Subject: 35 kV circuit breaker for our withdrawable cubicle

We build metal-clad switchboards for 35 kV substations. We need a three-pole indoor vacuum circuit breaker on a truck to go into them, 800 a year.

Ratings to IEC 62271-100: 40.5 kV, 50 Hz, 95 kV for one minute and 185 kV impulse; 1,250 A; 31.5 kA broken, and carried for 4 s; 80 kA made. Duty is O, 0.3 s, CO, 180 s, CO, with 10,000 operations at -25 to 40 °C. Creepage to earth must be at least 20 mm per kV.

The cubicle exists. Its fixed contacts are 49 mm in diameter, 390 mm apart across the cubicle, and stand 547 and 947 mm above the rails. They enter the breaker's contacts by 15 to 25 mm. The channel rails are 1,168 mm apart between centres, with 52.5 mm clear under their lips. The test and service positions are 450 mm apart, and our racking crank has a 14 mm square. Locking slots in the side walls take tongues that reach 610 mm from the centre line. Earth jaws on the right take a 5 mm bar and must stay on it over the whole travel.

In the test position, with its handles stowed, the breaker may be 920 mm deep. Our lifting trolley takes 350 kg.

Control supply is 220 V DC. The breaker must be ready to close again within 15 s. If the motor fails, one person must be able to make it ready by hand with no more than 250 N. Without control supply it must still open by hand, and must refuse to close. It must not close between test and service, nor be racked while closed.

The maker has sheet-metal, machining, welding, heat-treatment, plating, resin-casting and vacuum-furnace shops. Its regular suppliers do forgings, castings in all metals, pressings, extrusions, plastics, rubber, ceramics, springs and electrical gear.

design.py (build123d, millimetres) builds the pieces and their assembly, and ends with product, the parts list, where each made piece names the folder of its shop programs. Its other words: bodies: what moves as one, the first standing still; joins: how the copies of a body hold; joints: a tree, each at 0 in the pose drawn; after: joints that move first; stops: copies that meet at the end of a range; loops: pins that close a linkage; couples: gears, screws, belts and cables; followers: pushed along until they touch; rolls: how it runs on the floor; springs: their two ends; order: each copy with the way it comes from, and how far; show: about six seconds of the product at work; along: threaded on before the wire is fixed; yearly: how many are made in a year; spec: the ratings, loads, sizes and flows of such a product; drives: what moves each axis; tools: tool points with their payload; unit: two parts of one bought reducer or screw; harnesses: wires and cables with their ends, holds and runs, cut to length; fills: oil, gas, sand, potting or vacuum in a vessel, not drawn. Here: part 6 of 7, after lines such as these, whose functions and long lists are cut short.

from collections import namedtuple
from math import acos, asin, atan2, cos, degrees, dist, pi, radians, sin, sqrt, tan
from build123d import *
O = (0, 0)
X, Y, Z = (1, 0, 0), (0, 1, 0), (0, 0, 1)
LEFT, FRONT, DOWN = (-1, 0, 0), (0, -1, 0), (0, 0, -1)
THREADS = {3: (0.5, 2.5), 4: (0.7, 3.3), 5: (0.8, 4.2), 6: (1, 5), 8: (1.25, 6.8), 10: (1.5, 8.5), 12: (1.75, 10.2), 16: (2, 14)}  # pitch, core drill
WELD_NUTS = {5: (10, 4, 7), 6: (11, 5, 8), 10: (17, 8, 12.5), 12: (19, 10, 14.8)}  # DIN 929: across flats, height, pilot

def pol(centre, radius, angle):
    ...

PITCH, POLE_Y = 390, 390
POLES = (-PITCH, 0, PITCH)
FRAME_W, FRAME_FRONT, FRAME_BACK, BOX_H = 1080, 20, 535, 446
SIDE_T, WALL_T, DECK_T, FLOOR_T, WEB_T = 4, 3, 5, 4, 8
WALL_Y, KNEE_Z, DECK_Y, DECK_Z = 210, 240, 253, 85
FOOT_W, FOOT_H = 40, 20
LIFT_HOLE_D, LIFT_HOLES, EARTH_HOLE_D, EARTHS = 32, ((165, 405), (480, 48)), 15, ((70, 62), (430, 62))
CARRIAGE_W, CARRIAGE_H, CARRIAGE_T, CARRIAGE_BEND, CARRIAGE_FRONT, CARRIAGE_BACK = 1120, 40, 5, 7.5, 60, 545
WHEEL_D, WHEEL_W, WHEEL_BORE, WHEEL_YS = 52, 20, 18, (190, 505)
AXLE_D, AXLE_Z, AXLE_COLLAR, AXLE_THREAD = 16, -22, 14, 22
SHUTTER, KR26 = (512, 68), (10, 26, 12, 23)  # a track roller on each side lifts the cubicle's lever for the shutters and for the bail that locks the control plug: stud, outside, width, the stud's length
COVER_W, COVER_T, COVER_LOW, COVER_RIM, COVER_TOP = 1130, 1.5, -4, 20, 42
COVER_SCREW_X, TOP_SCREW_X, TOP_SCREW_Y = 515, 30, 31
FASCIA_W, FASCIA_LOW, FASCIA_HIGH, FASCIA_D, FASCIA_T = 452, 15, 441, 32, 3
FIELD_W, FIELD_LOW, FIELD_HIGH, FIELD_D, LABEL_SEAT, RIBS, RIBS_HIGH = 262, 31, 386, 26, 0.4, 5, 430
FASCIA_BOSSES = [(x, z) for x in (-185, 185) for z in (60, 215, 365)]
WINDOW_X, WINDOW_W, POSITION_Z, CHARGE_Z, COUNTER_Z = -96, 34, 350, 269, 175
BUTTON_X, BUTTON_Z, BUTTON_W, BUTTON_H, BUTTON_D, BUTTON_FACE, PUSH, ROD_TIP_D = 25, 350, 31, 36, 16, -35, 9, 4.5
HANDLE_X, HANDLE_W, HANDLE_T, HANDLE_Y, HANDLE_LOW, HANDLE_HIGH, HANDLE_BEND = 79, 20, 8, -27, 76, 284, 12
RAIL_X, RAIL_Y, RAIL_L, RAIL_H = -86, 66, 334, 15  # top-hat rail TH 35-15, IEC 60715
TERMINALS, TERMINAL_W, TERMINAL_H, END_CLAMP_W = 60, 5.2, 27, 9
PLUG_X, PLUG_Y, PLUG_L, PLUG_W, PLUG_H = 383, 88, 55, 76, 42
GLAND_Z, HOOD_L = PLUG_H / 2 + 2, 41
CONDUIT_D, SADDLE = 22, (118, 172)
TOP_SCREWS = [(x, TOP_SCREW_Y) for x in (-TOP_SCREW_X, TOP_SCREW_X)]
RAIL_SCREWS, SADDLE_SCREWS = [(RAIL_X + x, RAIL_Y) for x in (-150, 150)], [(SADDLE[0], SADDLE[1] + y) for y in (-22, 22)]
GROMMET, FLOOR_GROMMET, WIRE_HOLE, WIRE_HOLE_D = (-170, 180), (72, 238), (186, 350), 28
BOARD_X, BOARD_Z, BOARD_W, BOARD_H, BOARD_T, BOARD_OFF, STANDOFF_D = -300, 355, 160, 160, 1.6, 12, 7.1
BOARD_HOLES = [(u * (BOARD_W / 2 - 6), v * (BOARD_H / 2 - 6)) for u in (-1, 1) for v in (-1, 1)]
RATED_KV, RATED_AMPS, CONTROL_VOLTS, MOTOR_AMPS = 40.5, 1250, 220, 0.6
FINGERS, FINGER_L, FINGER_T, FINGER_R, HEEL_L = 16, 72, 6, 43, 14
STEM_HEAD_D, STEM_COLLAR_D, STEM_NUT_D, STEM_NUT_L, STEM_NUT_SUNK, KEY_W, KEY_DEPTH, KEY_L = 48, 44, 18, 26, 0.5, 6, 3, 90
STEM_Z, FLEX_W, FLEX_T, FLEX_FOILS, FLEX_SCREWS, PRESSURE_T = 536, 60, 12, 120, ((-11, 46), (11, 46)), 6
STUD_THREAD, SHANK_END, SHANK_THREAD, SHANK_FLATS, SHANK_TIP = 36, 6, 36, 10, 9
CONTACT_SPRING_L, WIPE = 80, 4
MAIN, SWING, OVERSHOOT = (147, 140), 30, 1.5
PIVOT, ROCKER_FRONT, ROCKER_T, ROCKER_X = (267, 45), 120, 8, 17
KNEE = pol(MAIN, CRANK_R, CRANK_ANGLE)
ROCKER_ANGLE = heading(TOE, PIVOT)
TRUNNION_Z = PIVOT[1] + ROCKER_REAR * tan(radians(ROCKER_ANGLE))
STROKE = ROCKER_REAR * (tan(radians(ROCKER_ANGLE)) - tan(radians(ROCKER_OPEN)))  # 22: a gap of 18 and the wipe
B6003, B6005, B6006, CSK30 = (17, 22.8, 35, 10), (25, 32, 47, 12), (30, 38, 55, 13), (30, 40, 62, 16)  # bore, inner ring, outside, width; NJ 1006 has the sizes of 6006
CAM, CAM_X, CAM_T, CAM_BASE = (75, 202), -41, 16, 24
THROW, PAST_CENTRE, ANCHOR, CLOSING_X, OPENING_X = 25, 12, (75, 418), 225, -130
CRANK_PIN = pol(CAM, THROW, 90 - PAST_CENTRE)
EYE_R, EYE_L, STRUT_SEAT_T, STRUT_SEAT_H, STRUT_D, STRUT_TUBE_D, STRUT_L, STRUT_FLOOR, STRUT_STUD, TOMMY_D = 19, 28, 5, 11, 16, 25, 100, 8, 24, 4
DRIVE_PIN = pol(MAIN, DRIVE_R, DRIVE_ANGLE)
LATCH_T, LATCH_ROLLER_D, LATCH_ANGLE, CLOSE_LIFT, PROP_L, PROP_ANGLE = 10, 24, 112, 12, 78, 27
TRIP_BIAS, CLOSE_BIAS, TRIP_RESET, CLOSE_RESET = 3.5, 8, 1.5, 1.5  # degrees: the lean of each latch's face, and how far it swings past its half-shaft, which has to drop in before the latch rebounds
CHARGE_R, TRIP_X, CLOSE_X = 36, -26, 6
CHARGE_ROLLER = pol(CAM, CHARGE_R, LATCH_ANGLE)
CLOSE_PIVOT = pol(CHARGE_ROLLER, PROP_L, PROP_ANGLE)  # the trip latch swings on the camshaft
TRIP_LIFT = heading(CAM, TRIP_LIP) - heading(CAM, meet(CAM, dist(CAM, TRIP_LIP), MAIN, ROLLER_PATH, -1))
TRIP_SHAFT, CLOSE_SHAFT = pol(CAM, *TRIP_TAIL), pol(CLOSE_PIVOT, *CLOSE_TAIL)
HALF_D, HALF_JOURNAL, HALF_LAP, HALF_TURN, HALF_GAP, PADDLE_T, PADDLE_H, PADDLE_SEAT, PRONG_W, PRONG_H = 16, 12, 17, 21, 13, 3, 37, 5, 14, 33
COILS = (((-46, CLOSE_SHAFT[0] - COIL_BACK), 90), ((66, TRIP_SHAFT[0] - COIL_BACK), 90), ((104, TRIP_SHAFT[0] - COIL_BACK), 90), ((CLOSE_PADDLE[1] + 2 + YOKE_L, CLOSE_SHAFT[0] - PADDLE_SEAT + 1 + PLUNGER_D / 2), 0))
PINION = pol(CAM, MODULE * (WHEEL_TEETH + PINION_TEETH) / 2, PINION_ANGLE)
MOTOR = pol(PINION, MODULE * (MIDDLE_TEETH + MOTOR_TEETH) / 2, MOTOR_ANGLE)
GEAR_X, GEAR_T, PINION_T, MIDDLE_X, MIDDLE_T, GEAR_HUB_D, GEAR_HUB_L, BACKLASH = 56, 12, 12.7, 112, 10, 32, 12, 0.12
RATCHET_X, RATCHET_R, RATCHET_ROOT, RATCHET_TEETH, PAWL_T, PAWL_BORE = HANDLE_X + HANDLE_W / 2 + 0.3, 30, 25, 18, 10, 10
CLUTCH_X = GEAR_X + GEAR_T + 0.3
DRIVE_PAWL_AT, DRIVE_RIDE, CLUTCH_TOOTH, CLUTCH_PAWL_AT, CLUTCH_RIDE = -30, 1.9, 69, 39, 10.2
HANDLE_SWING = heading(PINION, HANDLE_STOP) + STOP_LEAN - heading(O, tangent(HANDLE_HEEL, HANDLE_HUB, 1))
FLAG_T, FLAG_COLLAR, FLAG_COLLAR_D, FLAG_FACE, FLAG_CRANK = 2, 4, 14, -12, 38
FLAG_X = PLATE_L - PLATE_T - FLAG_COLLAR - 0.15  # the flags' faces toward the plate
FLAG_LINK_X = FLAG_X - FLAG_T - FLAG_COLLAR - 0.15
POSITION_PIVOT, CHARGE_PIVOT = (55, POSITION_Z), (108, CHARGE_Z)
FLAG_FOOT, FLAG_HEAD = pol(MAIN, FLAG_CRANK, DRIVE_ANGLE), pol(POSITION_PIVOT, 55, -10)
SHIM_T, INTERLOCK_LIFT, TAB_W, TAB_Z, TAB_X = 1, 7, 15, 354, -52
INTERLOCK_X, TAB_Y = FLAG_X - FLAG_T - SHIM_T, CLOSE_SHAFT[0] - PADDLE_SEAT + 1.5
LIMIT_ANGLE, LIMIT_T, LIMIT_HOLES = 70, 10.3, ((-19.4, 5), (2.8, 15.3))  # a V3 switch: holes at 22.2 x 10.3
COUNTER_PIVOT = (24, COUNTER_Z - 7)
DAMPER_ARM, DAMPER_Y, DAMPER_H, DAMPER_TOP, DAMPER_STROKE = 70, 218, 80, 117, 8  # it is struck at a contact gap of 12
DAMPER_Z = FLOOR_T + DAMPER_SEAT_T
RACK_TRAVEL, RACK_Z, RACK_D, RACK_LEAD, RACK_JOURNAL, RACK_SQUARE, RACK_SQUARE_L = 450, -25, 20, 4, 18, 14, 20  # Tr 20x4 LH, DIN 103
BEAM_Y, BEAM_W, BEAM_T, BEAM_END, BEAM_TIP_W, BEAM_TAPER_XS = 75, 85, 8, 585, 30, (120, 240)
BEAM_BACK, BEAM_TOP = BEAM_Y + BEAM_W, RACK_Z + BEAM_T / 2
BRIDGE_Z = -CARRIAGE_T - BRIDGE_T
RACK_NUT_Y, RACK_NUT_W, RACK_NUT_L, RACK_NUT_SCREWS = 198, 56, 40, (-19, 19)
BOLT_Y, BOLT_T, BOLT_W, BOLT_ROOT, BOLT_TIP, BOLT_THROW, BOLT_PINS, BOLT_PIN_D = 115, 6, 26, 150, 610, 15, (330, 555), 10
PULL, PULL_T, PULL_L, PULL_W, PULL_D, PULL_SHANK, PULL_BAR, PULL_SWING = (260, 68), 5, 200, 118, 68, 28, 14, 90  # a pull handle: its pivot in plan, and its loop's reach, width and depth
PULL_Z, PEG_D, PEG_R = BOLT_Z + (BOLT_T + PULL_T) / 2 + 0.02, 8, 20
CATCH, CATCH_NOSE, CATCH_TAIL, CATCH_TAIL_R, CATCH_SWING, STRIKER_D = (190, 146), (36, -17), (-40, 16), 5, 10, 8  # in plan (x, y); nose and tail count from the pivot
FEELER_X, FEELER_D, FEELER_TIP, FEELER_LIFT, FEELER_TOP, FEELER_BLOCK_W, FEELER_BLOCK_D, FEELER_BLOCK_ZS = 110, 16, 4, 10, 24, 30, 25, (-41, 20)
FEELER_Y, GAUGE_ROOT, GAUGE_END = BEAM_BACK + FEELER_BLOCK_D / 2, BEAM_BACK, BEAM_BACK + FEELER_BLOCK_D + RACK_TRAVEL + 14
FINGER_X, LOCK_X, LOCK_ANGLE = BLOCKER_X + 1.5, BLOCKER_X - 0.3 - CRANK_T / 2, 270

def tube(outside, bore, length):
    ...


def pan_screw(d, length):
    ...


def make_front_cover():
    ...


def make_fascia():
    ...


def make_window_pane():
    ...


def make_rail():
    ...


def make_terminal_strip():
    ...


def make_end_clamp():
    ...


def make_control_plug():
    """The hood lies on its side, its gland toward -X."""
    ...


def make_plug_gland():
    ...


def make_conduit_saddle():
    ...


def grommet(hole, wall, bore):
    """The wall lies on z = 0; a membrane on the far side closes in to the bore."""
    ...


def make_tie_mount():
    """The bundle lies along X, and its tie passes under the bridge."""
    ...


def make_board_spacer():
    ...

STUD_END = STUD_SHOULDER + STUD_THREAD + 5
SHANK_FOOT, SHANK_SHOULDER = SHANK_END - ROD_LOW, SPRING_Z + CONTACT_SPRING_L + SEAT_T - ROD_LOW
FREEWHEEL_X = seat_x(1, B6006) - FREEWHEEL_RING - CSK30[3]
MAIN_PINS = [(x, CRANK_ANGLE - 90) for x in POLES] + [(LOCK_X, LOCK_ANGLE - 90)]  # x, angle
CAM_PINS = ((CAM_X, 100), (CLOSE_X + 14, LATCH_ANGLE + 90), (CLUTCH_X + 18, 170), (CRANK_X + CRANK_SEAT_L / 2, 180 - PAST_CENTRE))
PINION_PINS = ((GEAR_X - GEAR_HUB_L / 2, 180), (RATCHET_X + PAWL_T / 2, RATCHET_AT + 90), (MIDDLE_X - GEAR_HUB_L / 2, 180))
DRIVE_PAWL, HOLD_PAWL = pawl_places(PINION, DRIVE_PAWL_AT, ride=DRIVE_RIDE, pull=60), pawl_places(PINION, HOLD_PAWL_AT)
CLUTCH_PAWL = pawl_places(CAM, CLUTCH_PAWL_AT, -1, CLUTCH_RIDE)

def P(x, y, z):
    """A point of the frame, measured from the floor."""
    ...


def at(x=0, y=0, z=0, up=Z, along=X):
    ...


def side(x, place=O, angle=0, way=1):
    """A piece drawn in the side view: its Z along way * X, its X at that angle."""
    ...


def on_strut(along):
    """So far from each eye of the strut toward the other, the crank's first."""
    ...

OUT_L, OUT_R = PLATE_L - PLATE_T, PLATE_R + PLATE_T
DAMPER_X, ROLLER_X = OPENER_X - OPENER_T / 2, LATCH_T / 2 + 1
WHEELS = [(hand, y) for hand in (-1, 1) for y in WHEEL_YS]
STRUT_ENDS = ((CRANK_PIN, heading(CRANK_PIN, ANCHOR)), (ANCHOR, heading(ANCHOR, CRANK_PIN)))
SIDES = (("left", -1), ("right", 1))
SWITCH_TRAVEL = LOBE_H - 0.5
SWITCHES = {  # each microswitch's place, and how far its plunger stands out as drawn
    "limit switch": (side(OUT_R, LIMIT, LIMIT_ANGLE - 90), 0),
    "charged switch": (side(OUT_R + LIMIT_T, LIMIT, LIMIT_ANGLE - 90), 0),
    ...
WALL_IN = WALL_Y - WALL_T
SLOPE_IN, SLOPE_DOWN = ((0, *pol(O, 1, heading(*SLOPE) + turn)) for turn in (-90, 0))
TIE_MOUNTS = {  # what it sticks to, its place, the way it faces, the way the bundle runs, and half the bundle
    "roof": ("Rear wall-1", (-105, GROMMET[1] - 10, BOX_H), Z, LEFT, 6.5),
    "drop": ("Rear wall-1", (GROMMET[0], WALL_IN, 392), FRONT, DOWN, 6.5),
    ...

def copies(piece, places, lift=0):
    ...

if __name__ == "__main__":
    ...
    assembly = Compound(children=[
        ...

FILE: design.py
        *copies(make_board_spacer(), [at(BOARD_X + u, WALL_Y, BOARD_Z + v, FRONT) for u, v in BOARD_HOLES]),  # Board spacer
        *copies(pan_screw(4, 8), [at(BOARD_X + u, WALL_IN - BOARD_OFF - BOARD_T, BOARD_Z + v, FRONT) for u, v in BOARD_HOLES]),  # Board screw
        at(*GROMMET, BOX_H - WALL_T) * grommet(WIRE_HOLE_D, WALL_T, 11),  # Grommet-1
        at(*FLOOR_GROMMET) * grommet(EARTH_HOLE_D, FLOOR_T, 6),  # Floor grommet-1
        *copies(make_tie_mount(), [at(*place, up, along) for _, place, up, along, _ in TIE_MOUNTS.values()]),  # Tie mount
        at(RAIL_X, RAIL_Y, BOX_H) * make_rail(),  # Rail-1
        *copies(pan_screw(5, 10), [at(*screw, BOX_H + 1.5) for screw in RAIL_SCREWS]),  # Rail screw
        at(RAIL_X, RAIL_Y, BOX_H + RAIL_H) * make_terminal_strip(),  # Terminal strip-1
        at(RAIL_X - (TERMINALS * TERMINAL_W + END_CLAMP_W) / 2, RAIL_Y, BOX_H + RAIL_H) * make_end_clamp(),  # Red end clamp-1
        at(RAIL_X + (TERMINALS * TERMINAL_W + END_CLAMP_W) / 2, RAIL_Y, BOX_H + RAIL_H) * make_end_clamp(),  # Grey end clamp-1
        at(*SADDLE, BOX_H) * make_conduit_saddle(),  # Conduit saddle-1
        *copies(pan_screw(5, 10), [at(*screw, BOX_H + 1) for screw in SADDLE_SCREWS]),  # Saddle screw
        at(PLUG_X, PLUG_Y, BOX_H) * make_control_plug(),  # Control plug-1
        side(PLUG_X, (PLUG_Y, BOX_H + GLAND_Z), way=-1) * make_plug_gland(),  # Plug gland-1
        at() * make_front_cover(),  # Front cover-1
        at() * make_fascia(),  # Fascia-1
        at(WINDOW_X, FASCIA_T + 1 - FIELD_D, 0, FRONT) * make_window_pane(),  # Window pane-1
        *copies(pan_screw(4.2, 13), [at(x, COVER_T, z, Y) for x, z in FASCIA_BOSSES]),  # Fascia screw
        *copies(tube(18, 6.4, 1.6), [at(*screw, BOX_H + COVER_T) for screw in TOP_SCREWS]),  # Cover washer
        *copies(pan_screw(6, 12), [*(at(x, 0, FOOT_H / 2, FRONT) for x in (-COVER_SCREW_X, COVER_SCREW_X)), *(at(*screw, BOX_H + COVER_T + 1.6) for screw in TOP_SCREWS)]),  # Cover screw
    ])


# ---------------------------------------------------------------- the product
def n(name, *numbers):
    return [f"{name}-{k}" for k in numbers]


def lot(name, count, k=1):
    """The k-th lot of so many copies."""
    return n(name, *range((k - 1) * count + 1, k * count + 1))


def each(k, *names):
    return [f"{name}-{k}" for name in names]


def made(material, finish, *names, **more):
    return {name: {"folder": name.lower().replace(" ", "_"), "material": material, "finish": finish, **more} for name in names}


def bought(what, *names, **more):
    return {name: {"bought": what, **more} for name in names}


def thread(d, pitch, start, end, male=False):
    return {"male": male, "d": d, "pitch": pitch, "from": [0, 0, start], "to": [0, 0, end]}


def joined(how, base, *others):
    return [[other, base, how] for other in others]


def hinge(name, on, x, place, axis=X, **more):
    return {"name": name, "type": "hinge", "on": on, "moves": name, "at": P(x, *place), "axis": axis, **more}


def slide(name, on, point, axis, travel, **more):
    return {"name": name, "type": "slide", "on": on, "moves": name, "at": point, "axis": axis, "range": travel, **more}


def put(way, travel, *names):
    return {"put": list(names), "from": way, "travel": travel}


def led(moves, *names):
    """Put in by several straight moves, listed from its place outward."""
    return {"put": list(names), "path": moves}


def formed(how, *names):
    return {"put": list(names), "in_place": how}


def group(name, first, *steps):
    return {"group": name, "steps": [{"put": [first]}, *steps]}


def bolted(way, travel, kind, *numbers):
    return [put(way, travel, *n(f"{kind} {part}", *numbers)) for part in ("washer", "bolt")]


def pinned(name, angle):
    return put((0, *pol(O, 1, angle)), 70, name)


def stuck(base, way):
    return put(way, 30, *(f"Tie mount-{k}" for k, (on, _, up, *_) in enumerate(TIE_MOUNTS.values(), 1) if (on, up) == (base, way)))


def switches(way, *numbers):
    return [put(way, 30, *each(k, "Limit switch", "Limit plunger")) for k in numbers]


def rings(kind, k):
    return each(k, f"{kind} bearing inner", f"{kind} bearing outer")


PHASES = tuple(zip((1, 2, 3), "ABC", POLES))
RELEASES, UNLOCKED = ("closing coil", "trip coil", "overcurrent coil", "lockout coil"), {"lockout coil": PUSH}
TRIPPED = {"open button": PUSH, "trip latch": TRIP_LIFT}
OPENED = {**TRIPPED, "main shaft": SWING}
READY = {**OPENED, **UNLOCKED}  # it closes only when it is open and has control power
GREY, ZINC, BLACK, YELLOW_ZINC = "#c4c9d2 paint", "zinc steel", "blackened steel", "#bcc2a4 zinc steel"

PIECES = {
    **made("mild steel S235", "#d5d7da paint", "Floor plate", "Foot bar", "Web", "Pole deck", "Rear wall", "Side plate", "Damper seat", "Earthing lock bar"),
    **made("steel DC01", GREY, "Front cover"),
    **made("ABS V0", "#cbccd2 plastic", "Fascia"),
    **made("PC", "clear", "Window pane"),
    **made("FR4", "green plastic", "Control board"),
    **made("ABS", "#3d8f55 plastic", "Close button", folder="button"),
    **made("ABS", "#c62f42 plastic", "Open button", folder="button"),
    **made("mild steel S235", YELLOW_ZINC, "Carriage sill", "Sill lug", "Bearing plate", "Tie bar", "Coil shelf", "Screw steady"),
    **made("structural steel S355", YELLOW_ZINC, "Carriage", "Axle gusset", "Left plate", "Right plate"),
    **made("copper ETP", "tin", "Earth bar"),
    **made("steel C45", ZINC, "Axle", "Wheel", "Spring bar", "Buffer post", "Latch stop", "Stop pin", "Spring rod", "Spring stud", "Spring seat", "Link spacer", "Link", "Middle crank", "Outer crank", "Opening lever", "Latch arm", "Signal cam", "Pinion shaft"),
    **made("steel C45", ZINC, "Strut eye", "Strut seat", "Rocker plate", "Pressure plate"),
    **made("steel C45", ZINC, "Strut rod", "Strut tube", threads=[thread(12, 1.75, -STRUT_STUD, 2 - STRUT_SEAT_H, True)]),
    **made("structural steel S355", ZINC, "Rocker hub", "Drive lever", "Freewheel arm"),
    **made("structural steel S355", BLACK, "Flywheel"),
    **made("alloy steel 42CrMo4", ZINC, "Main shaft"),
    **made("alloy steel 42CrMo4", BLACK, "Camshaft", "Spring crank", "Stop bar", "Handle stop", "Latch post", "Trunnion block", "Rocker pin", "Toe pin", "Knee pin", "Roller pin", "Pawl pin", "Pawl post", "Charging wheel", "Pinion", "Intermediate gear", "Motor gear", "Closing half shaft", "Trip half shaft"),
    **made("case-hardening steel 16MnCr5", BLACK, "Closing cam", "Cam roller", "Trip roller", "Latch roller", "Trip latch", "Closing latch", "Clutch disc", "Ratchet", "Pawl"),
    **made("bearing steel 100Cr6", BLACK, "Drive pin"),
    **made("structural steel S355", "chrome", "Handle", "Handle hub"),
    **made("mild steel S235", ZINC, "Coil yoke", "Flag link", "Interlock lever", "Closing paddle", "Trip paddle", "Post sleeve", "Latch spacer"),
    **made("steel DC01", "#777e8c paint", "Gear guard", "Handle pocket"),
    **made("steel DC01", ZINC, "Rocker cover"),
    **made("free-cutting steel 11SMnPb30", ZINC, "Closing rod", "Trip rod", "Coil core", "Coil plunger", "Flag pin", "Interlock pin"),
    **made("steel DC01", "#a8233a paint", "Position flag"),
    **made("steel DC01", "#c2ae24 paint", "Charge flag"),
    **made("acetal (POM)", "white plastic", "Button guide"),
    **made("PBT-GF30", "black plastic", "Coil bobbin"),
    **made("copper winding", "copper", "Coil winding"),
    **made("spring steel", BLACK, "Closing spring", "Opening spring", "Contact spring", "Return spring", "Latch spring", "Handle spring", "Button spring"),
    **made("stainless steel 304", "stainless steel", "Plunger spring"),
    **made("ceramic Al2O3", "white ceramic", "Ceramic"),
    **made("stainless steel 304L", "stainless steel", "End cap", "End shield", "Bellows shield", "Contact support", "Guide ring"),
    **made("stainless steel 304L", "stainless steel", "Stem nut", threads=[thread(12, 1.75, 0, STEM_NUT_L)]),
    **made("nickel alloy Kovar", "nickel", "Seal ring"),
    **made("stainless steel 316L", "stainless steel", "Bellows"),
    **made("copper-chromium contact", "copper", "Contact"),
    **made("copper OFHC", "copper", "Contact cup", "Vapour shield", "Fixed stem", "Moving stem"),
    **made("PA6-GF30", "white plastic", "Stem guide"),
    **made("silicone", "grey rubber", "Silicone jacket"),
    **made("copper ETP", "silver", "Upper terminal", "Lower terminal", "Contact arm", "Tulip finger"),
    **bought(f"laminated copper connector, {FLEX_FOILS} foils {FLEX_W} x {FLEX_T / FLEX_FOILS:g}, press-welded and silvered ends, {RATED_AMPS} A", "Flexible link", material="copper ETP", finish="copper"),
    **made("brass C360", "brass", "Foot insert", "Plunger pin"),
    **made("bronze CuSn12", "bronze", "Wheel bush"),
    **made("cast epoxy", "#9e2a26 plastic", "Pole body", "Well liner", "Insulating rod"),
    **made("cast epoxy", "#cf6244 plastic", "Arm sleeve"),
    **made("steel C45", ZINC, "Rod stud", threads=[thread(12, 1.75, STUD_END - STUD_THREAD, STUD_END, True)]),
    **made("steel C45", ZINC, "Rod shank", threads=[thread(16, 2, SHANK_FOOT + SHANK_TIP, SHANK_FOOT + SHANK_THREAD, True)]),
    **made("stainless steel 304", "stainless steel", "Tulip cage", "Cage sleeve"),
    **made("structural steel S355", YELLOW_ZINC, "Nut bridge", "Feeler block", "Screw housing", "Beam arm", "Position rod", "Beam bolt", "Pull handle", "Bolt catch", "Blocking bar"),
    **made("steel C45", ZINC, "Thrust collar", "Beam pin", "Position feeler"),
    **made("spring steel", BLACK, "Bolt spring"),
    # Bolts are 8.8. The mechanism's screws of M5 and under, and the strut's studs, go in with medium threadlocker.
    **bought("ISO4017 M12x25", "Earth bolt", "Mounting bolt", "Pole bolt"),
    **bought("ISO4017 M10x25", "Plate bolt"),
    **bought("ISO4017 M10x20", "Mechanism bolt"),
    **bought("ISO4017 M10x35", "Damper bolt"),
    **bought("ISO4017 M8x25", "Bearing plate bolt"),
    **bought("ISO4017 M8x20", "Steady bolt", "Tray bolt"),
    **bought("ISO4762 M16x45", "Arm screw"),
    **bought("ISO4762 M12x55", "Stem screw"),
    **bought("ISO4762 M8x30", "Link screw"),
    **bought("ISO4762 M6x16", "Motor screw"),
    **bought("ISO4762 M4x16", "Shelf screw"),
    **bought("ISO4762 M5x12", "Auxiliary screw"),
    **bought("ISO4762 M3x35", "Lockout screw"),
    **bought("ISO4762 M3x25", "Limit screw"),
    **bought("ISO4762 M3x16", "Latch switch screw"),
    **bought("ISO10642 M8x20", "Bridge screw"),
    **bought("ISO7045 M6x12", "Cover screw", finish=ZINC),
    **bought("ISO4017 M5x10", "Pocket screw"),
    **bought("ISO7045 M5x10", "Paddle screw", "Guard screw", "Rail screw", "Saddle screw"),
    **bought("ISO7045 M4x35", "Anchor screw"),
    **bought("ISO7045 M4x12", "Guide screw"),
    **bought("ISO7045 M4x10", "Counter screw"),
    **bought("ISO7045 M4x8", "Board screw", "Ring screw"),
    **bought("ISO4017 M4x8", "Yoke screw"),
    **bought("ISO7045 M4x6", "Floor screw"),
    **bought("ISO4026 M4x6", "Gear screw"),
    **bought("TAPPING 4.2x13", "Fascia screw"),
    **bought("ISO10511 M4", "Anchor nut"),
    **bought("ISO7040 M8", "Tray nut"),
    **bought("ISO7040 M12", "Axle nut"),
    **{name: {"bought": f"weld nut DIN 929 M{d}", "material": "mild steel S235", "finish": "steel", "threads": [thread(d, THREADS[d][0], 0, WELD_NUTS[d][1])]}
       for name, d in (("Roof nut", 5), ("Cover nut", 6), ("Earth nut", 12))},
    **bought("weld-on earth tab 6.3 x 0.8", "Earth tab", material="steel DC01", finish="tin"),
    **bought("ISO4035 M16", "Wipe nut"),
    **bought("ISO7089 M20", "Post washer"),
    **bought("conical washer DIN 6796 M12", "Pole washer", "Stem washer", "Stud washer", "Earth washer", material="spring steel", finish=BLACK),
    **bought("conical washer DIN 6796 M8", "Link washer", "Bearing plate washer", material="spring steel", finish=BLACK),
    **bought("conical lock washer M6, 6.4 x 10", "Motor washer", material="spring steel", finish=BLACK),
    **bought("conical lock washer M8, 8.4 x 13", "Steady washer", material="spring steel", finish=BLACK),
    **bought("conical lock washer M10, 10.5 x 16", "Plate washer", "Mechanism washer", "Damper washer", material="spring steel", finish=BLACK),
    **bought("conical lock washer M12, 13 x 18", "Mounting washer", material="spring steel", finish=BLACK),
    **bought("conical lock washer M16, 17 x 24", "Arm washer", material="spring steel", finish=BLACK),
    **bought("curved spring washer DIN 137 A 10", "Friction washer", material="spring steel", finish=BLACK, flexible=True),
    **bought("large washer ISO 7093 M6", "Cover washer", material="mild steel S235", finish=ZINC),
    **bought("shim washer DIN 988 8x14x1", "Interlock washer", material="steel DC01", finish=ZINC),
    **bought("shim washer 30x37x1", "Freewheel washer", material="steel DC01", finish="steel"),
    **bought("ISO2338 12x24", "Stop dowel"),
    **bought("spring pin ISO 8752 12x28", "Lock dowel", material="spring steel", finish=BLACK),
    **bought("spring pin ISO 8752 6x50", "Opening dowel", material="spring steel", finish=BLACK),
    **bought("spring pin ISO 8752 8x50", "Crank dowel", material="spring steel", finish=BLACK),
    **bought("spring pin ISO 8752 8x20", "Bearing plate dowel", material="spring steel", finish=BLACK),
    **bought("spring pin ISO 8752 8x45", "Cam dowel", material="spring steel", finish=BLACK),
    **bought("spring pin ISO 8752 8x26", "Travel dowel", material="spring steel", finish=BLACK),
    **bought("spring pin ISO 8752 8x14", "Striker dowel", material="spring steel", finish=BLACK),
    **bought("spring pin ISO 8752 6x75", "Finger dowel", material="spring steel", finish=BLACK),
    **bought("spring pin ISO 8752 8x10", "Pull dowel", material="spring steel", finish=BLACK),
    **bought("spring pin ISO 8752 5x30", "Hub dowel", material="spring steel", finish=BLACK),
    **bought("spring pin ISO 8752 5x26", "Collar dowel", material="spring steel", finish=BLACK),
    **bought("grooved pin with neck DIN 1469 C 4x35", "Return dowel", material="free-cutting steel 11SMnPb30", finish=ZINC),
    **bought("grooved pin with neck DIN 1469 C 4x30", "Wheel dowel", "Handle dowel", "Plate dowel", material="free-cutting steel 11SMnPb30", finish=ZINC),
    **bought("grooved pin with neck DIN 1469 C 4x20", "Hook dowel", material="free-cutting steel 11SMnPb30", finish=ZINC),
    **bought("grooved pin with neck DIN 1469 C 4x12", "Lever dowel", "Bolt dowel", material="free-cutting steel 11SMnPb30", finish=ZINC),
    **bought("grooved pin with neck DIN 1469 C 5x25", "Anchor dowel", material="free-cutting steel 11SMnPb30", finish=ZINC),
    **bought("grooved pin with neck DIN 1469 C 5x20", "Latch hook dowel", material="free-cutting steel 11SMnPb30", finish=ZINC),
    **bought("DIN6799 12", "Wheel clip", "Rocker clip", "Strut clip", "Freewheel clip"),
    **bought("DIN6799 9", "Toe clip", "Knee clip", "Roller clip"),
    **bought("DIN6799 7", "Pawl clip"),
    **bought("DIN6799 6", "Flag clip", "Interlock clip"),
    **bought("DIN6799 5", "Rod clip"),
    **bought("DIN6799 3.2", "Plunger clip"),
    **bought("BEARING 6006", "Shaft bearing inner", "Shaft bearing outer"),
    **bought("cylindrical roller bearing NJ 1006, 17 kN static", "Camshaft bearing inner", "Camshaft bearing outer", material="bearing steel 100Cr6", finish="steel"),
    **bought("BEARING 6005", "End bearing inner", "End bearing outer"),
    **bought("BEARING 6003", "Pinion bearing inner", "Pinion bearing outer"),
    **bought("one-way bearing CSK 30, 138 N m", "Freewheel bearing inner", "Freewheel bearing outer", material="bearing steel 100Cr6", finish="steel"),
    **bought("track roller KR 26", "Shutter roller", material="bearing steel 100Cr6", finish="steel"),
    **bought("track roller KR 26", "Shutter stud", material="bearing steel 100Cr6", finish="steel", threads=[thread(KR26[0], 1, -KR26[3], -SIDE_T, True)]),
    **bought("weld nut DIN 929 M10x1", "Shutter nut", material="mild steel S235", finish="steel", threads=[thread(KR26[0], 1, 0, WELD_NUTS[KR26[0]][1])]),
    **bought("needle bearing NK 12/16", "Cam needle bearing", material="bearing steel 100Cr6", finish="steel"),
    **bought("needle bearing HK 3512", "Latch needle bearing", material="bearing steel 100Cr6", finish="steel"),
    **bought("needle bearing HN 1212, full complement", "Trip needle bearing", material="bearing steel 100Cr6", finish="steel"),
    **bought("polyurethane buffer ring 23x40x14, 90 Shore A", "Latch buffer", material="rubber PU", finish="#c98a2b rubber"),
    **bought("wrapped PTFE bush 12x14x10", "Half shaft bush", material="phosphor bronze", finish="bronze"),
    **bought("wrapped PTFE bush 16x18x20", "Axle bush", material="phosphor bronze", finish="bronze"),
    **bought("wrapped PTFE bush 20x23x20", "Handle bush", "Rocker bush", "Strut bush", material="phosphor bronze", finish="bronze"),
    **bought("getter ring, zirconium alloy on steel strip", "Getter", material="stainless steel 304L", finish="steel"),
    **bought("garter spring 6 x 0.9, non-magnetic", "Garter spring", material="stainless steel 304", finish="stainless steel", grams=18),
    **bought("gear motor 220 V DC 90 W, 30 rpm, 20 N m, with freewheel output", "Motor", finish="black paint", grams=2400),
    **bought("gear motor 220 V DC 90 W, 30 rpm, 20 N m, with freewheel output", "Motor shaft", finish="steel", grams=70),
    **bought("oil damper, stroke 8, 60 J, with return spring", "Damper", finish=ZINC, grams=470, threads=[thread(10, 1.5, 0, 18)]),
    **bought("oil damper, stroke 8, 60 J, with return spring", "Damper piston", finish="chrome", grams=75),
    **bought("rotary auxiliary switch 10 NO + 10 NC, 220 V 10 A", "Auxiliary switch", finish="black plastic", grams=330),
    **bought("rotary auxiliary switch 10 NO + 10 NC, 220 V 10 A", "Auxiliary rotor", finish="steel", grams=28),
    **bought("microswitch 250 V 10 A, magnetic blow-out, overtravel plunger", "Limit switch", finish="black plastic", grams=9),
    **bought("microswitch 250 V 10 A, magnetic blow-out, overtravel plunger", "Limit plunger", finish="red plastic", grams=0.2),
    **bought("stroke counter, five digits", "Counter", finish="black plastic", grams=60),
    **bought("stroke counter, five digits", "Counter lever", finish=ZINC, grams=9),
    **bought("lead screw Tr 20x4 LH, rolled, ends machined, with bronze block nut", "Racking screw", material="steel C45", finish="steel"),
    **bought("lead screw Tr 20x4 LH, rolled, ends machined, with bronze block nut", "Racking nut", material="bronze CuSn12", finish="bronze",
             threads=[{"male": False, "d": 8, "pitch": 1.25, "from": [x, 0, BRIDGE_Z - RACK_Z], "to": [x, 0, RACK_Z - BRIDGE_Z]} for x in RACK_NUT_SCREWS]),
    **bought("spacer sleeve 3.2x6x10", "Switch spacer", material="brass C360", finish="nickel"),
    **bought("spacer sleeve 3.2x6x20", "Lockout spacer", material="brass C360", finish="nickel"),
    **bought("STANDOFF M4x15", "Board spacer"),
    **bought("self-adhesive cable tie mount 20 x 20", "Tie mount", material="PA6", finish="white plastic"),
    **bought("membrane grommet for a hole of 28, cable 11 to 15", "Grommet", material="rubber", finish="black rubber"),
    **bought("membrane grommet for a hole of 15, cable 6 to 8", "Floor grommet", material="rubber", finish="black rubber"),
    **bought("grommet 22 for a hole of 28 in plate of 10", "Plate grommet", material="rubber", finish="black rubber"),
    **bought("blind grommet for a hole of 32", "Blind grommet", material="rubber", finish="grey rubber"),
    **bought("blind grommet for a hole of 15", "Small blind grommet", material="rubber", finish="grey rubber"),
    **bought("top-hat rail TH 35-15, slotted", "Rail", material="galvanised steel DX51D", finish="#e6e9ec zinc steel"),
    **bought("terminal strip of 60 three-wire rail terminals, 2.5 mm2, 500 V", "Terminal strip", material="PA6", finish="#b4bcc1 plastic", grams=400),
    **bought("end clamp for TH 35, red", "Red end clamp", material="PA6", finish="#d0503f plastic", grams=9),
    **bought("end clamp for TH 35, grey", "Grey end clamp", material="PA6", finish="#b4bcc1 plastic", grams=9),
    **bought("conduit saddle 22", "Conduit saddle", material="galvanised steel DX51D", finish="#2c3040 paint"),
    **bought("heavy-duty plug, 58 poles, 250 V 10 A", "Control plug", finish="#cfd2d2 plastic", grams=380, threads=[{"male": False, "d": 25, "pitch": 1.5, "from": [0, 0, GLAND_Z], "to": [10, 0, GLAND_Z]}]),
    **bought("conduit gland M25", "Plug gland", material="PA6", finish="#2c3040 plastic", threads=[thread(25, 1.5, 0, -10, True)]),
}

BODIES = {
    "frame": [],
    "main shaft": [*each(1, "Main shaft", "Opening lever", "Opening dowel", "Spring stud", "Drive pin", "Roller clip", "Auxiliary rotor", "Lock dowel"), *each(3, "Flag pin", "Flag clip"),
                   *lot("Drive lever", 2), *lot("Outer crank", 2), *lot("Middle crank", 2), *lot("Crank dowel", 4), *lot("Knee pin", 3), *lot("Knee clip", 3), *lot("End bearing inner", 2), *lot("Shaft bearing inner", 2)],
    "camshaft": [*each(1, "Camshaft", "Closing cam", "Latch arm", "Clutch disc", "Spring crank", "Flywheel", "Strut clip", "Signal cam", "Roller pin", "Freewheel bearing inner", "Freewheel washer", "Latch spacer"),
                 "Roller clip-2", *lot("Cam dowel", 4), "Hub dowel-4", *lot("Camshaft bearing inner", 2)],
    "freewheel arm": each(1, "Freewheel arm", "Freewheel bearing outer"),
    "cam roller": each(1, "Cam roller", "Cam needle bearing"),
    "trip roller": each(1, "Trip roller", "Trip needle bearing"),
    "charge roller": ["Latch roller-1"],
    **{f"strut {half}": [f"Strut {half}-1", *each(k, "Strut eye", "Strut bush", "Strut seat")] for k, half in enumerate(("rod", "tube"), 1)},
    "charging wheel": [*each(1, "Charging wheel", "Wheel bush", "Wheel dowel"), "Pawl pin-2"],
    "pinion shaft": [*each(1, "Pinion shaft", "Pinion", "Ratchet", "Intermediate gear"), *lot("Hub dowel", 3), *lot("Pinion bearing inner", 2)],
    "motor": each(1, "Motor shaft", "Motor gear", "Gear screw"),
    "handle": [*each(1, "Handle", "Handle hub", "Handle bush", "Handle dowel", "Pawl pin"), "Hook dowel-4"],
    **{body: each(k, "Pawl", "Hook dowel") for k, body in enumerate(("driving pawl", "holding pawl", "clutch pawl"), 1)},
    "trip latch": ["Trip latch-1", "Latch needle bearing-1", "Latch hook dowel-1"],
    "closing latch": ["Closing latch-1", "Latch hook dowel-2"],
    "closing half-shaft": ["Closing half shaft-1", "Closing paddle-1", *lot("Paddle screw", 2), "Return dowel-1", "Finger dowel-1"],
    "trip half-shaft": ["Trip half shaft-1", "Trip paddle-1", *lot("Paddle screw", 2, 2), "Return dowel-2"],
    "close button": ["Close button-1", "Closing rod-1", "Rod clip-1"],
    "open button": ["Open button-1", "Trip rod-1", "Rod clip-2"],
    **{body: each(k, "Coil plunger", "Plunger pin", "Plunger clip") for k, body in enumerate(RELEASES, 1)},
    "position flag": ["Position flag-1", *each(2, "Flag pin", "Flag clip")],
    "closing interlock": ["Interlock lever-1", "Lever dowel-1"],
    "flag link": ["Flag link-1"],
    "charge flag": ["Charge flag-1"],
    **{name: [f"Limit plunger-{k}"] for k, name in enumerate(SWITCHES, 1)},
    "beam": ["Screw housing-1", "Position rod-1", "Travel dowel-1", *lot("Beam arm", 2), *lot("Beam pin", 6)],
    "racking screw": ["Racking screw-1", *lot("Thrust collar", 2), *lot("Collar dowel", 2)],
    **{f"{name} bolt": [*each(k, "Beam bolt", "Bolt dowel", "Pull dowel", "Friction washer"), f"Beam pin-{k + 6}"] for k, (name, _) in enumerate(SIDES, 1)},
    **{f"{name} {piece.lower()}": [f"{piece}-{k}"] for piece in ("Pull handle", "Shutter roller") for k, (name, _) in enumerate(SIDES, 1)},
    **{f"{name} catch": [f"Bolt catch-{k}", f"Bolt dowel-{k + 2}"] for k, (name, _) in enumerate(SIDES, 1)},
    "feeler": ["Position feeler-1"],
    "blocking bar": ["Blocking bar-1"],
    "counter": ["Counter lever-1"],
    "damper": ["Damper piston-1"],
    **{f"link {phase}": [*lot("Link", 2, k), f"Link spacer-{k}"] for k, phase, _ in PHASES},
    **{f"rocker {phase}": [*lot("Rocker plate", 2, k), *lot("Rocker bush", 2, k), *each(k, "Rocker hub", "Toe pin", "Toe clip")] for k, phase, _ in PHASES},
    **{f"trunnion {phase}": each(k, "Trunnion block", "Spring seat") for k, phase, _ in PHASES},
    **{f"contact {phase}": [*each(k, "Moving stem", "Bellows shield", "Insulating rod", "Rod stud", "Stud washer", "Pressure plate", "Rod shank"), *each(2 * k - 1, "Contact", "Contact cup", "Contact support", "Stem nut"),
                            f"Spring seat-{k + 3}", *lot("Wipe nut", 2, k)] for k, phase, _ in PHASES},
    **{f"wheel {k}": each(k, "Wheel", "Axle bush") for k in (1, 2, 3, 4)},
}

PINNED_HUBS = {  # a spring pin grips in its hub as in its shaft
    "Crank dowel": ["Outer crank-1", "Middle crank-1", "Outer crank-2", "Middle crank-2"],
    "Opening dowel": ["Opening lever-1"],
    "Collar dowel": lot("Thrust collar", 2),
    "Bearing plate dowel": n("Bearing plate", 1, 1, 2, 2),
    "Cam dowel": each(1, "Closing cam", "Latch arm", "Clutch disc", "Spring crank"),
    "Hub dowel": each(1, "Pinion", "Ratchet", "Intermediate gear", "Signal cam")}

JOINS = [
    # MAG fillets, the long ones in stitches of 40 every 150; nuts and earth tabs are projection welded
    *joined("weld", "Floor plate-1", *lot("Foot bar", 2), *lot("Web", 6)),
    *joined("weld", "Damper seat-1", "Floor plate-1", *n("Web", 2, 3)),
    *joined("weld", "Pole deck-1", *lot("Web", 6), *lot("Side plate", 2), "Rear wall-1"),
    *joined("weld", "Rear wall-1", *lot("Side plate", 2), "Floor plate-1", *lot("Cover nut", 2), *lot("Roof nut", 4)),
    *joined("weld", "Side plate-1", "Foot bar-1", "Earth nut-1", "Shutter nut-1", "Earth tab-1", "Earthing lock bar-1"),
    *joined("weld", "Front cover-1", "Earth tab-2"),
    *joined("weld", "Side plate-2", "Foot bar-2", *n("Earth nut", 2, 3), "Shutter nut-2"),
    *joined("weld", "Carriage-1", "Carriage sill-1", "Nut bridge-1", *lot("Axle gusset", 8)),
    *joined("weld", "Carriage sill-1", *lot("Sill lug", 2)),
    *joined("weld", "Nut bridge-1", "Feeler block-1"),
    *joined("weld", "Screw housing-1", *lot("Beam arm", 2)),
    *joined("weld", "Beam arm-2", "Position rod-1"),

    *joined("press", "Position rod-1", "Travel dowel-1"),
    *joined("press", "Nut bridge-1", *lot("Striker dowel", 2)),
    *joined("press", "Racking screw-1", *lot("Collar dowel", 2)),
    *(join for k in (1, 2) for join in joined("press", f"Beam arm-{k}", *lot("Beam pin", 3, k))),
    *(join for k in (1, 2) for join in joined("press", f"Beam bolt-{k}", f"Beam pin-{k + 6}", f"Pull dowel-{k}")),
    *([f"Bolt dowel-{k}", base, "press"] for k, base in enumerate((*lot("Beam bolt", 2), *lot("Bolt catch", 2)), 1)),
    *joined("weld", "Main shaft-1", *lot("Drive lever", 2)),
    *joined("weld", "Handle hub-1", "Handle-1"),
    *joined("weld", "Spring crank-1", "Flywheel-1"),
    *joined("press", "Rear wall-1", *lot("Board spacer", 4)),
    *joined("press", "Main shaft-1", *lot("Crank dowel", 4), "Opening lever-1", "Opening dowel-1", *lot("End bearing inner", 2), *lot("Shaft bearing inner", 2)),
    *joined("press", "Middle crank-2", "Lock dowel-1"),
    *joined("press", "Web-1", *lot("Bearing plate dowel", 2)),
    *joined("press", "Web-6", *lot("Bearing plate dowel", 2, 2)),
    *(each(1, f"{kind} needle bearing", f"{kind} roller") + ["press"] for kind in ("Cam", "Trip")),
    *joined("press", "Opening lever-1", "Spring stud-1", "Flag pin-3"),
    *joined("press", "Camshaft-1", "Spring crank-1", *lot("Cam dowel", 4), "Hub dowel-4", *lot("Camshaft bearing inner", 2), "Freewheel bearing inner-1"),
    *joined("press", "Freewheel arm-1", "Freewheel bearing outer-1"),
    *joined("press", "Pinion shaft-1", *lot("Hub dowel", 3), *lot("Pinion bearing inner", 2)),
    *joined("press", "Left plate-1", *lot("Half shaft bush", 2), "Latch stop-1", "Stop dowel-1", "Buffer post-1", *lot("Spring rod", 2),
            *each(1, "Flag pin", "Interlock pin", "Anchor dowel")),
    *joined("press", "Right plate-1", *lot("Half shaft bush", 2, 2), "Spring rod-3", "Plate dowel-1", "Stop pin-1", "Pawl post-1"),
    *(each(k, "Strut bush", "Strut eye") + ["press"] for k in (1, 2)),
    *joined("press", "Charging wheel-1", "Wheel bush-1", "Wheel dowel-1", "Pawl pin-2"),
    *joined("press", "Handle hub-1", "Handle bush-1", "Handle dowel-1", "Hook dowel-4", "Pawl pin-1"),
    *joined("press", "Trip latch-1", "Latch needle bearing-1", "Latch hook dowel-1"),
    *joined("press", "Closing latch-1", "Latch hook dowel-2"),
    *([f"{pin}-{k}", hub, "press"] for pin, hubs in PINNED_HUBS.items() for k, hub in enumerate(hubs, 1)),
    *(each(k, "Arm sleeve", "Contact arm") + ["glue"] for k in range(1, 7)),  # bedded in silicone
    *(join for k in range(1, 7) for join in joined("weld", f"Cage sleeve-{k}", *lot("Tulip cage", 2, k))),  # TIG
    *(each(k, "Axle bush", "Wheel") + ["press"] for k in (1, 2, 3, 4)),
    *(each(k, "Hook dowel", "Pawl") + ["press"] for k in (1, 2, 3)),
    *joined("press", "Closing half shaft-1", "Return dowel-1", "Finger dowel-1"),
    *joined("press", "Trip half shaft-1", "Return dowel-2"),
    *joined("press", "Close button-1", "Closing rod-1"),
    *joined("press", "Open button-1", "Trip rod-1"),
    *joined("press", "Position flag-1", "Flag pin-2"),
    *joined("press", "Interlock lever-1", "Lever dowel-1"),
    *(each(k, a, b) + [how] for k in (1, 2, 3, 4) for a, b, how in (("Coil core", "Coil yoke", "press"), ("Plunger pin", "Coil plunger", "press"), ("Coil winding", "Coil bobbin", "glue"))),  # the varnish is the glue
    *joined("glue", "Fascia-1", "Window pane-1"),
    *([f"Tie mount-{k}", mount[0], "glue"] for k, mount in enumerate(TIE_MOUNTS.values(), 1)),
    *joined("clamp", "Rail-1", "Red end clamp-1", "Grey end clamp-1"),
    *joined("rests", "Rear wall-1", "Control plug-1"),
]


def pole_joins(k):
    """The interrupter is brazed shut in the vacuum furnace."""
    low, high = 2 * k - 1, 2 * k
    return [
        *(each(end, a, b) + ["braze"] for end in (low, high) for a, b in (("Contact", "Contact cup"), ("Contact support", "Contact"), ("Vapour shield", "Ceramic"), ("Seal ring", "Ceramic"), ("End cap", "Seal ring"), ("End shield", "End cap"))),
        lot("Vapour shield", 2, k) + ["braze"],
        *joined("braze", f"Fixed stem-{k}", *each(high, "Contact cup", "End cap", "Stem nut")),
        *joined("braze", f"Moving stem-{k}", *each(low, "Contact cup", "Stem nut"), f"Bellows shield-{k}"),
        *joined("braze", f"End shield-{low}", f"Bellows-{k}"),
        *joined("weld", f"End shield-{high}", f"Getter-{k}"),
        *joined("braze", f"End cap-{low}", f"Guide ring-{k}"),
        *([f"Silicone jacket-{k}", insert, "overmould"] for name in ("Ceramic", "Vapour shield", "End cap") for insert in lot(name, 2, k)),
        *([f"Pole body-{k}", insert, "overmould"] for insert in (*each(k, "Silicone jacket", "Fixed stem", "Guide ring", "Upper terminal", "Lower terminal"), *lot("Foot insert", 4, k))),
        *joined("glue", f"Pole body-{k}", *lot("Well liner", 2, k)),
        lot("Well liner", 2, k) + ["glue"],
        *([f"Insulating rod-{k}", insert, "overmould"] for insert in each(k, "Rod stud", "Rod shank")),
        *joined("weld", f"Rocker hub-{k}", *lot("Rocker plate", 2, k)),
        *joined("press", f"Rocker hub-{k}", *lot("Rocker bush", 2, k)),
    ]


JOINTS = [
    hinge("main shaft", "frame", 0, MAIN, LEFT, range=[-OVERSHOOT, SWING], after=TRIPPED, holds_by=["Trip roller-1", "Trip latch-1"]),
    hinge("camshaft", "frame", 0, CAM, LEFT, after={**UNLOCKED, "close button": PUSH, "closing latch": CLOSE_LIFT, "main shaft": -OVERSHOOT / 2}, holds_by=["Latch roller-1", "Closing latch-1"]),
    hinge("freewheel arm", "camshaft", FREEWHEEL_X + CSK30[3] / 2, CAM),
    hinge("cam roller", "main shaft", CAM_X, DRIVE_PIN),
    hinge("trip roller", "main shaft", TRIP_X, DRIVE_PIN),
    hinge("charge roller", "camshaft", CLOSE_X, CHARGE_ROLLER),
    hinge("strut rod", "camshaft", CLOSING_X, CRANK_PIN),
    slide("strut tube", "strut rod", on_strut(EYE_L + STRUT_L)[0].position, (0, *pol(O, 1, STRUT_ENDS[0][1])), [-1, 2 * THROW]),
    hinge("motor", "frame", OUT_R, MOTOR, LEFT),
    hinge("pinion shaft", "frame", 0, PINION),
    hinge("charging wheel", "frame", GEAR_X, CAM, LEFT),
    hinge("handle", "frame", HANDLE_X, PINION, range=[0, HANDLE_SWING]),
    hinge("driving pawl", "handle", RATCHET_X, DRIVE_PAWL[0], LEFT, range=[-DRIVE_RIDE, 25]),
    hinge("holding pawl", "frame", RATCHET_X, HOLD_PAWL[0], LEFT, range=[0, 25]),
    hinge("clutch pawl", "charging wheel", CLUTCH_X, CLUTCH_PAWL[0], range=[-CLUTCH_RIDE, 25]),
    hinge("trip latch", "frame", TRIP_X, CAM, LEFT, range=[-TRIP_RESET, TRIP_LIFT], after={"open button": PUSH, "main shaft": -OVERSHOOT / 2}),
    hinge("closing latch", "frame", CLOSE_X, CLOSE_PIVOT, LEFT, range=[-CLOSE_RESET, CLOSE_LIFT], after={**READY, "close button": PUSH, "camshaft": -1}),
    hinge("closing half-shaft", "frame", 0, CLOSE_SHAFT, LEFT, range=[0, HALF_TURN], after=READY),
    hinge("trip half-shaft", "frame", 0, TRIP_SHAFT, LEFT, range=[0, HALF_TURN]),
    slide("close button", "frame", P(-BUTTON_X, 0, BUTTON_Z), Y, [0, PUSH], after=READY),
    slide("open button", "frame", P(BUTTON_X, 0, BUTTON_Z), Y, [0, PUSH]),
    *(slide(name, "frame", P(*place, BUTTON_Z), (*pol(O, 1, angle), 0), [0, PUSH], **more) for name, (place, angle), more in zip(RELEASES, COILS, ({"after": READY}, {}, {}, {}))),
    hinge("position flag", "frame", FLAG_X, POSITION_PIVOT),
    hinge("flag link", "main shaft", FLAG_LINK_X, FLAG_FOOT),
    hinge("closing interlock", "frame", INTERLOCK_X - FLAG_T / 2, POSITION_PIVOT, range=[0, INTERLOCK_LIFT + 1]),
    hinge("charge flag", "frame", FLAG_X, CHARGE_PIVOT, range=[-0.5, 14]),
    *(slide(name, "frame", (place * Pos(Z=LIMIT_T / 2)).position, -place.y_axis.direction, [-1.5 - out, SWITCH_TRAVEL - out]) for name, (place, out) in SWITCHES.items()),
    slide("beam", "frame", P(FEELER_X, FEELER_Y, RACK_Z), FRONT, [0, RACK_TRAVEL], after=OPENED),
    hinge("racking screw", "beam", 0, (BEAM_Y + BEAM_W / 2, RACK_Z), Y),
    *(slide(f"{name} bolt", "beam", P(hand * BOLT_PINS[0], BOLT_Y, BEAM_TOP + BOLT_T / 2), (-hand, 0, 0), [0, BOLT_THROW]) for name, hand in SIDES),
    *(hinge(f"{name} catch", "beam", hand * CATCH[0], (CATCH[1], BEAM_TOP + BOLT_T / 2), (0, 0, -hand), range=[0, CATCH_SWING]) for name, hand in SIDES),
    *(hinge(f"{name} pull handle", f"{name} bolt", hand * PULL[0], (PULL[1], PULL_Z), (0, 0, -hand), range=[0, PULL_SWING], holds_by=each(k, "Friction washer", "Pull handle")) for k, (name, hand) in enumerate(SIDES, 1)),
    *(hinge(f"{name} shutter roller", "frame", hand * (FRAME_W + KR26[2]) / 2, SHUTTER) for name, hand in SIDES),
    slide("feeler", "frame", P(FEELER_X, FEELER_Y, 0), Z, [0, FEELER_LIFT + 0.5]),
    slide("blocking bar", "frame", P(FINGER_X, *CLOSE_PIVOT), Z, [0, FEELER_LIFT + 0.5], after=OPENED),
    hinge("counter", "frame", OUT_L - 16, COUNTER_PIVOT, range=[0, 40]),
    slide("damper", "frame", P(DAMPER_X, DAMPER_Y, DAMPER_Z + DAMPER_H), DOWN, [0, DAMPER_STROKE]),
    *(joint for _, phase, x in PHASES for joint in (
        hinge(f"link {phase}", "main shaft", x, KNEE),
        hinge(f"rocker {phase}", "frame", x, PIVOT, LEFT),
        slide(f"trunnion {phase}", "frame", P(x, POLE_Y, TRUNNION_Z), DOWN, [-1, STROKE + 0.1]),
        slide(f"contact {phase}", f"trunnion {phase}", P(x, POLE_Y, TRUNNION_Z), Z, [-1, WIPE]))),
    *(hinge(f"wheel {k}", "frame", hand * (CARRIAGE_W / 2 + AXLE_COLLAR + WHEEL_W / 2), (y, AXLE_Z)) for k, (hand, y) in enumerate(WHEELS, 1)),
]


def pole_order(k):
    low, high = 2 * k - 1, 2 * k
    return [
        group(f"moving end {k}", f"Moving stem-{k}", *(put(Z, 20, name) for name in each(low, "Contact cup", "Contact support", "Contact")), put(DOWN, 140, f"Bellows shield-{k}"),
              put(DOWN, 140, f"Bellows-{k}"), put(DOWN, 80, f"End shield-{low}"), put(DOWN, 60, f"End cap-{low}"), put(DOWN, 60, f"Guide ring-{k}"), put(DOWN, 40, f"Stem nut-{low}"), put(Z, 140, f"Seal ring-{low}")),
        group(f"fixed end {k}", f"End shield-{high}", put(DOWN, 40, f"Getter-{k}"), put(Z, 30, f"End cap-{high}"), put(Z, 140, f"Fixed stem-{k}"), put(Z, 40, f"Stem nut-{high}"), put(DOWN, 140, f"Seal ring-{high}"),
              *(put(DOWN, 20, name) for name in each(high, "Contact cup", "Contact support", "Contact"))),
        group(f"interrupter {k}", f"@moving end {k}", put(Z, 140, f"Ceramic-{low}"), put(Z, 80, f"Vapour shield-{low}"), put(Z, 20, f"Vapour shield-{high}"), put(Z, 80, f"Ceramic-{high}"), put(Z, 140, f"@fixed end {k}")),
        {"group": f"rod {k}", "steps": [{"put": each(k, "Rod stud", "Rod shank")}, formed("poured", f"Insulating rod-{k}")]},
        group(f"flexible link {k}", f"Flexible link-{k}", led([(0, 0, -3), (0, 50, 0)], f"Pressure plate-{k}"), put(Y, 50, f"Stud washer-{k}")),
        group(f"pole {k}", f"@interrupter {k}", formed("poured", f"Silicone jacket-{k}"), put(Z, 30, f"Upper terminal-{k}"), put(Z, 30, f"Stem washer-{k}"), put(Z, 90, f"Stem screw-{k}"),
              put(Y, 60, f"Lower terminal-{k}", *lot("Foot insert", 4, k)), formed("poured", f"Pole body-{k}"),
              put(DOWN, 520, f"Stem guide-{k}"), put(DOWN, 500, *lot("Ring screw", 3, k)), put(DOWN, 480, f"@flexible link {k}"), put(DOWN, 400, *lot("Link washer", 2, k)), put(DOWN, 430, *lot("Link screw", 2, k)),
              *(put(DOWN, 400, half) for half in lot("Well liner", 2, k)), put(DOWN, 500, f"@rod {k}")),
        group(f"rocker {k}", f"Rocker hub-{k}", put(LEFT, 30, f"Rocker plate-{low}"), put(X, 30, f"Rocker plate-{high}"), put(LEFT, 30, f"Rocker bush-{low}"), put(X, 30, f"Rocker bush-{high}"),
              put(Z, 50, *lot("Link", 2, k)), put(FRONT, 40, f"Link spacer-{k}"), put(LEFT, 60, f"Toe pin-{k}"), put(FRONT, 25, f"Toe clip-{k}"), put((0, *pol(O, 1, ROCKER_ANGLE)), 50, f"Trunnion block-{k}")),
    ]


def arm_order(k):
    return group(f"arm {k}", f"Contact arm-{k}", put(Y, 260, f"Arm sleeve-{k}"),
                 group(f"cage {k}", f"Cage sleeve-{k}", put(FRONT, 20, f"Tulip cage-{2 * k - 1}"), put(Y, 20, f"Tulip cage-{2 * k}")), put(Y, 30, f"@cage {k}"),
                 *(put((cos(2 * pi * i / FINGERS), 0, -sin(2 * pi * i / FINGERS)), 30, finger) for i, finger in enumerate(lot("Tulip finger", FINGERS, k))),
                 formed("opened", *lot("Garter spring", 4, k)))


def strut_order():
    """The strut is held pressed in a clamp until both eyes are on their pins."""
    up, down = ((0, *pol(O, 1, angle)) for _, angle in STRUT_ENDS)
    return [*(group(f"strut {half}", f"Strut eye-{k}", put(X, 30, f"Strut bush-{k}"), put(way, 20, f"Strut seat-{k}"), put(way, 30, f"Strut {half}-1")) for k, half, way in ((1, "rod", up), (2, "tube", down))),
            group("strut", "@strut rod", put(up, 120, "Closing spring-1"), put(up, 120, "@strut tube"))]


def coil_order(k, name, angle):
    on, back = (*pol(O, 1, angle), 0), (*pol(O, -1, angle), 0)
    return group(name, f"Coil bobbin-{k}", formed("wound", f"Coil winding-{k}"), put(Z, 40, f"Coil yoke-{k}"), put(on, 30, f"Coil core-{k}"), put(back, 70, f"Plunger spring-{k}"),
                 group(f"plunger {k}", f"Coil plunger-{k}", put(on, 20, f"Plunger pin-{k}")), put(back, 70, f"@plunger {k}"), put(DOWN, 20, f"Plunger clip-{k}"))


ORDER = [
    # the welded frame
    {"put": ["Floor plate-1"]}, put(Z, 30, *lot("Foot bar", 2)), put(Z, 30, *lot("Web", 6)), put(Z, 80, "Damper seat-1"), put(Z, 100, "Pole deck-1"),
    group("rear wall", "Rear wall-1", put(DOWN, 20, *lot("Cover nut", 2), *lot("Roof nut", 4)), put(Y, 30, *lot("Board spacer", 4))), put(Z, 30, "@rear wall"),
    group("left side", "Side plate-1", put(X, 20, "Earth nut-1", "Shutter nut-1", "Earth tab-1"), put(LEFT, 20, "Earthing lock bar-1")), group("right side", "Side plate-2", put(LEFT, 20, *n("Earth nut", 2, 3), "Shutter nut-2")),
    put(LEFT, 30, "@left side"), put(X, 30, "@right side"), put(LEFT, 20, "Earth washer-1"), put(LEFT, 40, "Earth bolt-1"),
    *(put((hand, 0, 0), 30, *each(k, "Shutter stud", "Shutter roller")) for k, (_, hand) in enumerate(SIDES, 1)),
    # poles and rockers
    *(step for k, _, _ in PHASES for step in pole_order(k)),
    put(FRONT, 220, "Damper-1", "Damper piston-1"), *bolted(DOWN, 30, "Damper", 1),
    put(FRONT, 200, "Control board-1"), put(FRONT, 20, *lot("Board screw", 4)),
    stuck("Rear wall-1", FRONT), stuck("Rear wall-1", SLOPE_IN), stuck("Rear wall-1", Z), stuck("Floor plate-1", Z), put(Z, 20, "Grommet-1", "Floor grommet-1"),
    # the mechanism, built aside
    *(group(f"{kind.lower()} roller", f"{kind} roller-1", put(X, 25, f"{kind} needle bearing-1")) for kind in ("Cam", "Trip")),
    *(group(f"{kind.lower()} post", f"{kind} post-1", put(X, 170, f"Latch buffer-{k}")) for k, kind in enumerate(("Buffer", "Latch"), 1)),
    group("freewheel", "Freewheel arm-1", put(X, 25, *rings("Freewheel", 1))),
    group("spring crank", "Spring crank-1", put(LEFT, 30, "Flywheel-1")),
    group("main shaft", "Main shaft-1", put(LEFT, 440, "Drive lever-2"), put(LEFT, 440, "Drive lever-1"), put(X, 490, "Middle crank-1"),
          pinned("Crank dowel-2", MAIN_PINS[1][1]), put(FRONT, 50, "@cam roller"), put(FRONT, 50, "@trip roller"), put(LEFT, 55, "Drive pin-1"), put(FRONT, 25, "Roller clip-1"), put(LEFT, 400, *rings("Shaft", 1))),
    group("lock crank", "Middle crank-2", put(X, 30, "Lock dowel-1")),
    group("latch arm", "Latch arm-1", put(LEFT, 20, "Latch roller-1"), put(LEFT, 40, "Roller pin-1"), put(Z, 25, "Roller clip-2")),
    group("trip latch", "Trip latch-1", put(X, 20, "Latch needle bearing-1"), put(X, 20, "Latch hook dowel-1")),
    group("camshaft", "Camshaft-1", put(LEFT, 120, "@latch arm"), pinned("Cam dowel-2", CAM_PINS[1][1]), put(LEFT, 110, "Latch spacer-1"), put(LEFT, 110, "@trip latch"),
          put(LEFT, 70, "Closing cam-1"), pinned("Cam dowel-1", CAM_PINS[0][1]), put(LEFT, 40, *rings("Camshaft", 1))),
    group("shafts", "@main shaft", put(Z, 60, "@camshaft")),  # on a cradle: the trip latch stands between the drive levers
    *strut_order(),
    group("charging wheel", "Charging wheel-1", put(LEFT, 20, "Wheel bush-1"), put(X, 20, "Wheel dowel-1"), put(X, 30, "Pawl-3"), put(X, 30, "Pawl pin-2"), put(X, 20, "Hook dowel-3"), put(X, 20, "Return spring-3")),
    group("handle", "Handle hub-1", put(DOWN, 20, "Handle-1"), put(X, 40, "Handle bush-1", "Handle dowel-1"), put(LEFT, 20, "Hook dowel-4"),
          put(X, 30, "Pawl-1"), put(X, 30, "Pawl pin-1"), put(X, 20, "Hook dowel-1"), put(X, 20, "Return spring-1")),
    group("pinion shaft", "Pinion shaft-1", put(X, 100, "Pinion-1"), pinned("Hub dowel-1", PINION_PINS[0][1]), put(X, 80, "@handle"), put(X, 60, "Ratchet-1"), pinned("Hub dowel-2", PINION_PINS[1][1]),
          put(X, 50, "Intermediate gear-1"), pinned("Hub dowel-3", PINION_PINS[2][1]), put(X, 20, *rings("Pinion", 2))),
    *(group(f"{kind.lower()} half-shaft", f"{kind} half shaft-1", put(Z, 50, f"Return dowel-{k}", *finger), put(FRONT, 20, f"{kind} paddle-1"), put(FRONT, 20, *lot("Paddle screw", 2, k)))
      for k, kind, finger in ((1, "Closing", ["Finger dowel-1"]), (2, "Trip", []))),
    group("closing latch", "Closing latch-1", put(LEFT, 20, "Latch hook dowel-2")),
    *(coil_order(k, name, angle) for k, (name, (_, angle)) in enumerate(zip(RELEASES, COILS), 1)),
    group("releases", "Coil shelf-1", *(put(DOWN, 20, f"@{name}") for name in RELEASES), put(Z, 20, *lot("Yoke screw", 8)), put(DOWN, 50, "Button guide-1"), put(Z, 20, *lot("Guide screw", 2)),
          put(FRONT, 150, "Closing rod-1", "Trip rod-1"), put(DOWN, 25, *lot("Rod clip", 2)), put(FRONT, 40, *lot("Button spring", 2)), put(FRONT, 20, "Close button-1", "Open button-1"),
          put(DOWN, 20, *lot("Lockout spacer", 2)), *switches(DOWN, 3, 4), put(DOWN, 40, *lot("Lockout screw", 2), *lot("Latch switch screw", 2))),
    group("right plate", "Right plate-1", put(LEFT, 20, *lot("Half shaft bush", 2, 2), "Pawl post-1", "Stop pin-1", "Spring rod-3", "Plate dowel-1"), stuck("Right plate-1", X), put(X, 20, "Plate grommet-2")),
    group("mechanism", "Left plate-1", put(X, 20, *rings("Pinion", 1)), stuck("Left plate-1", X),
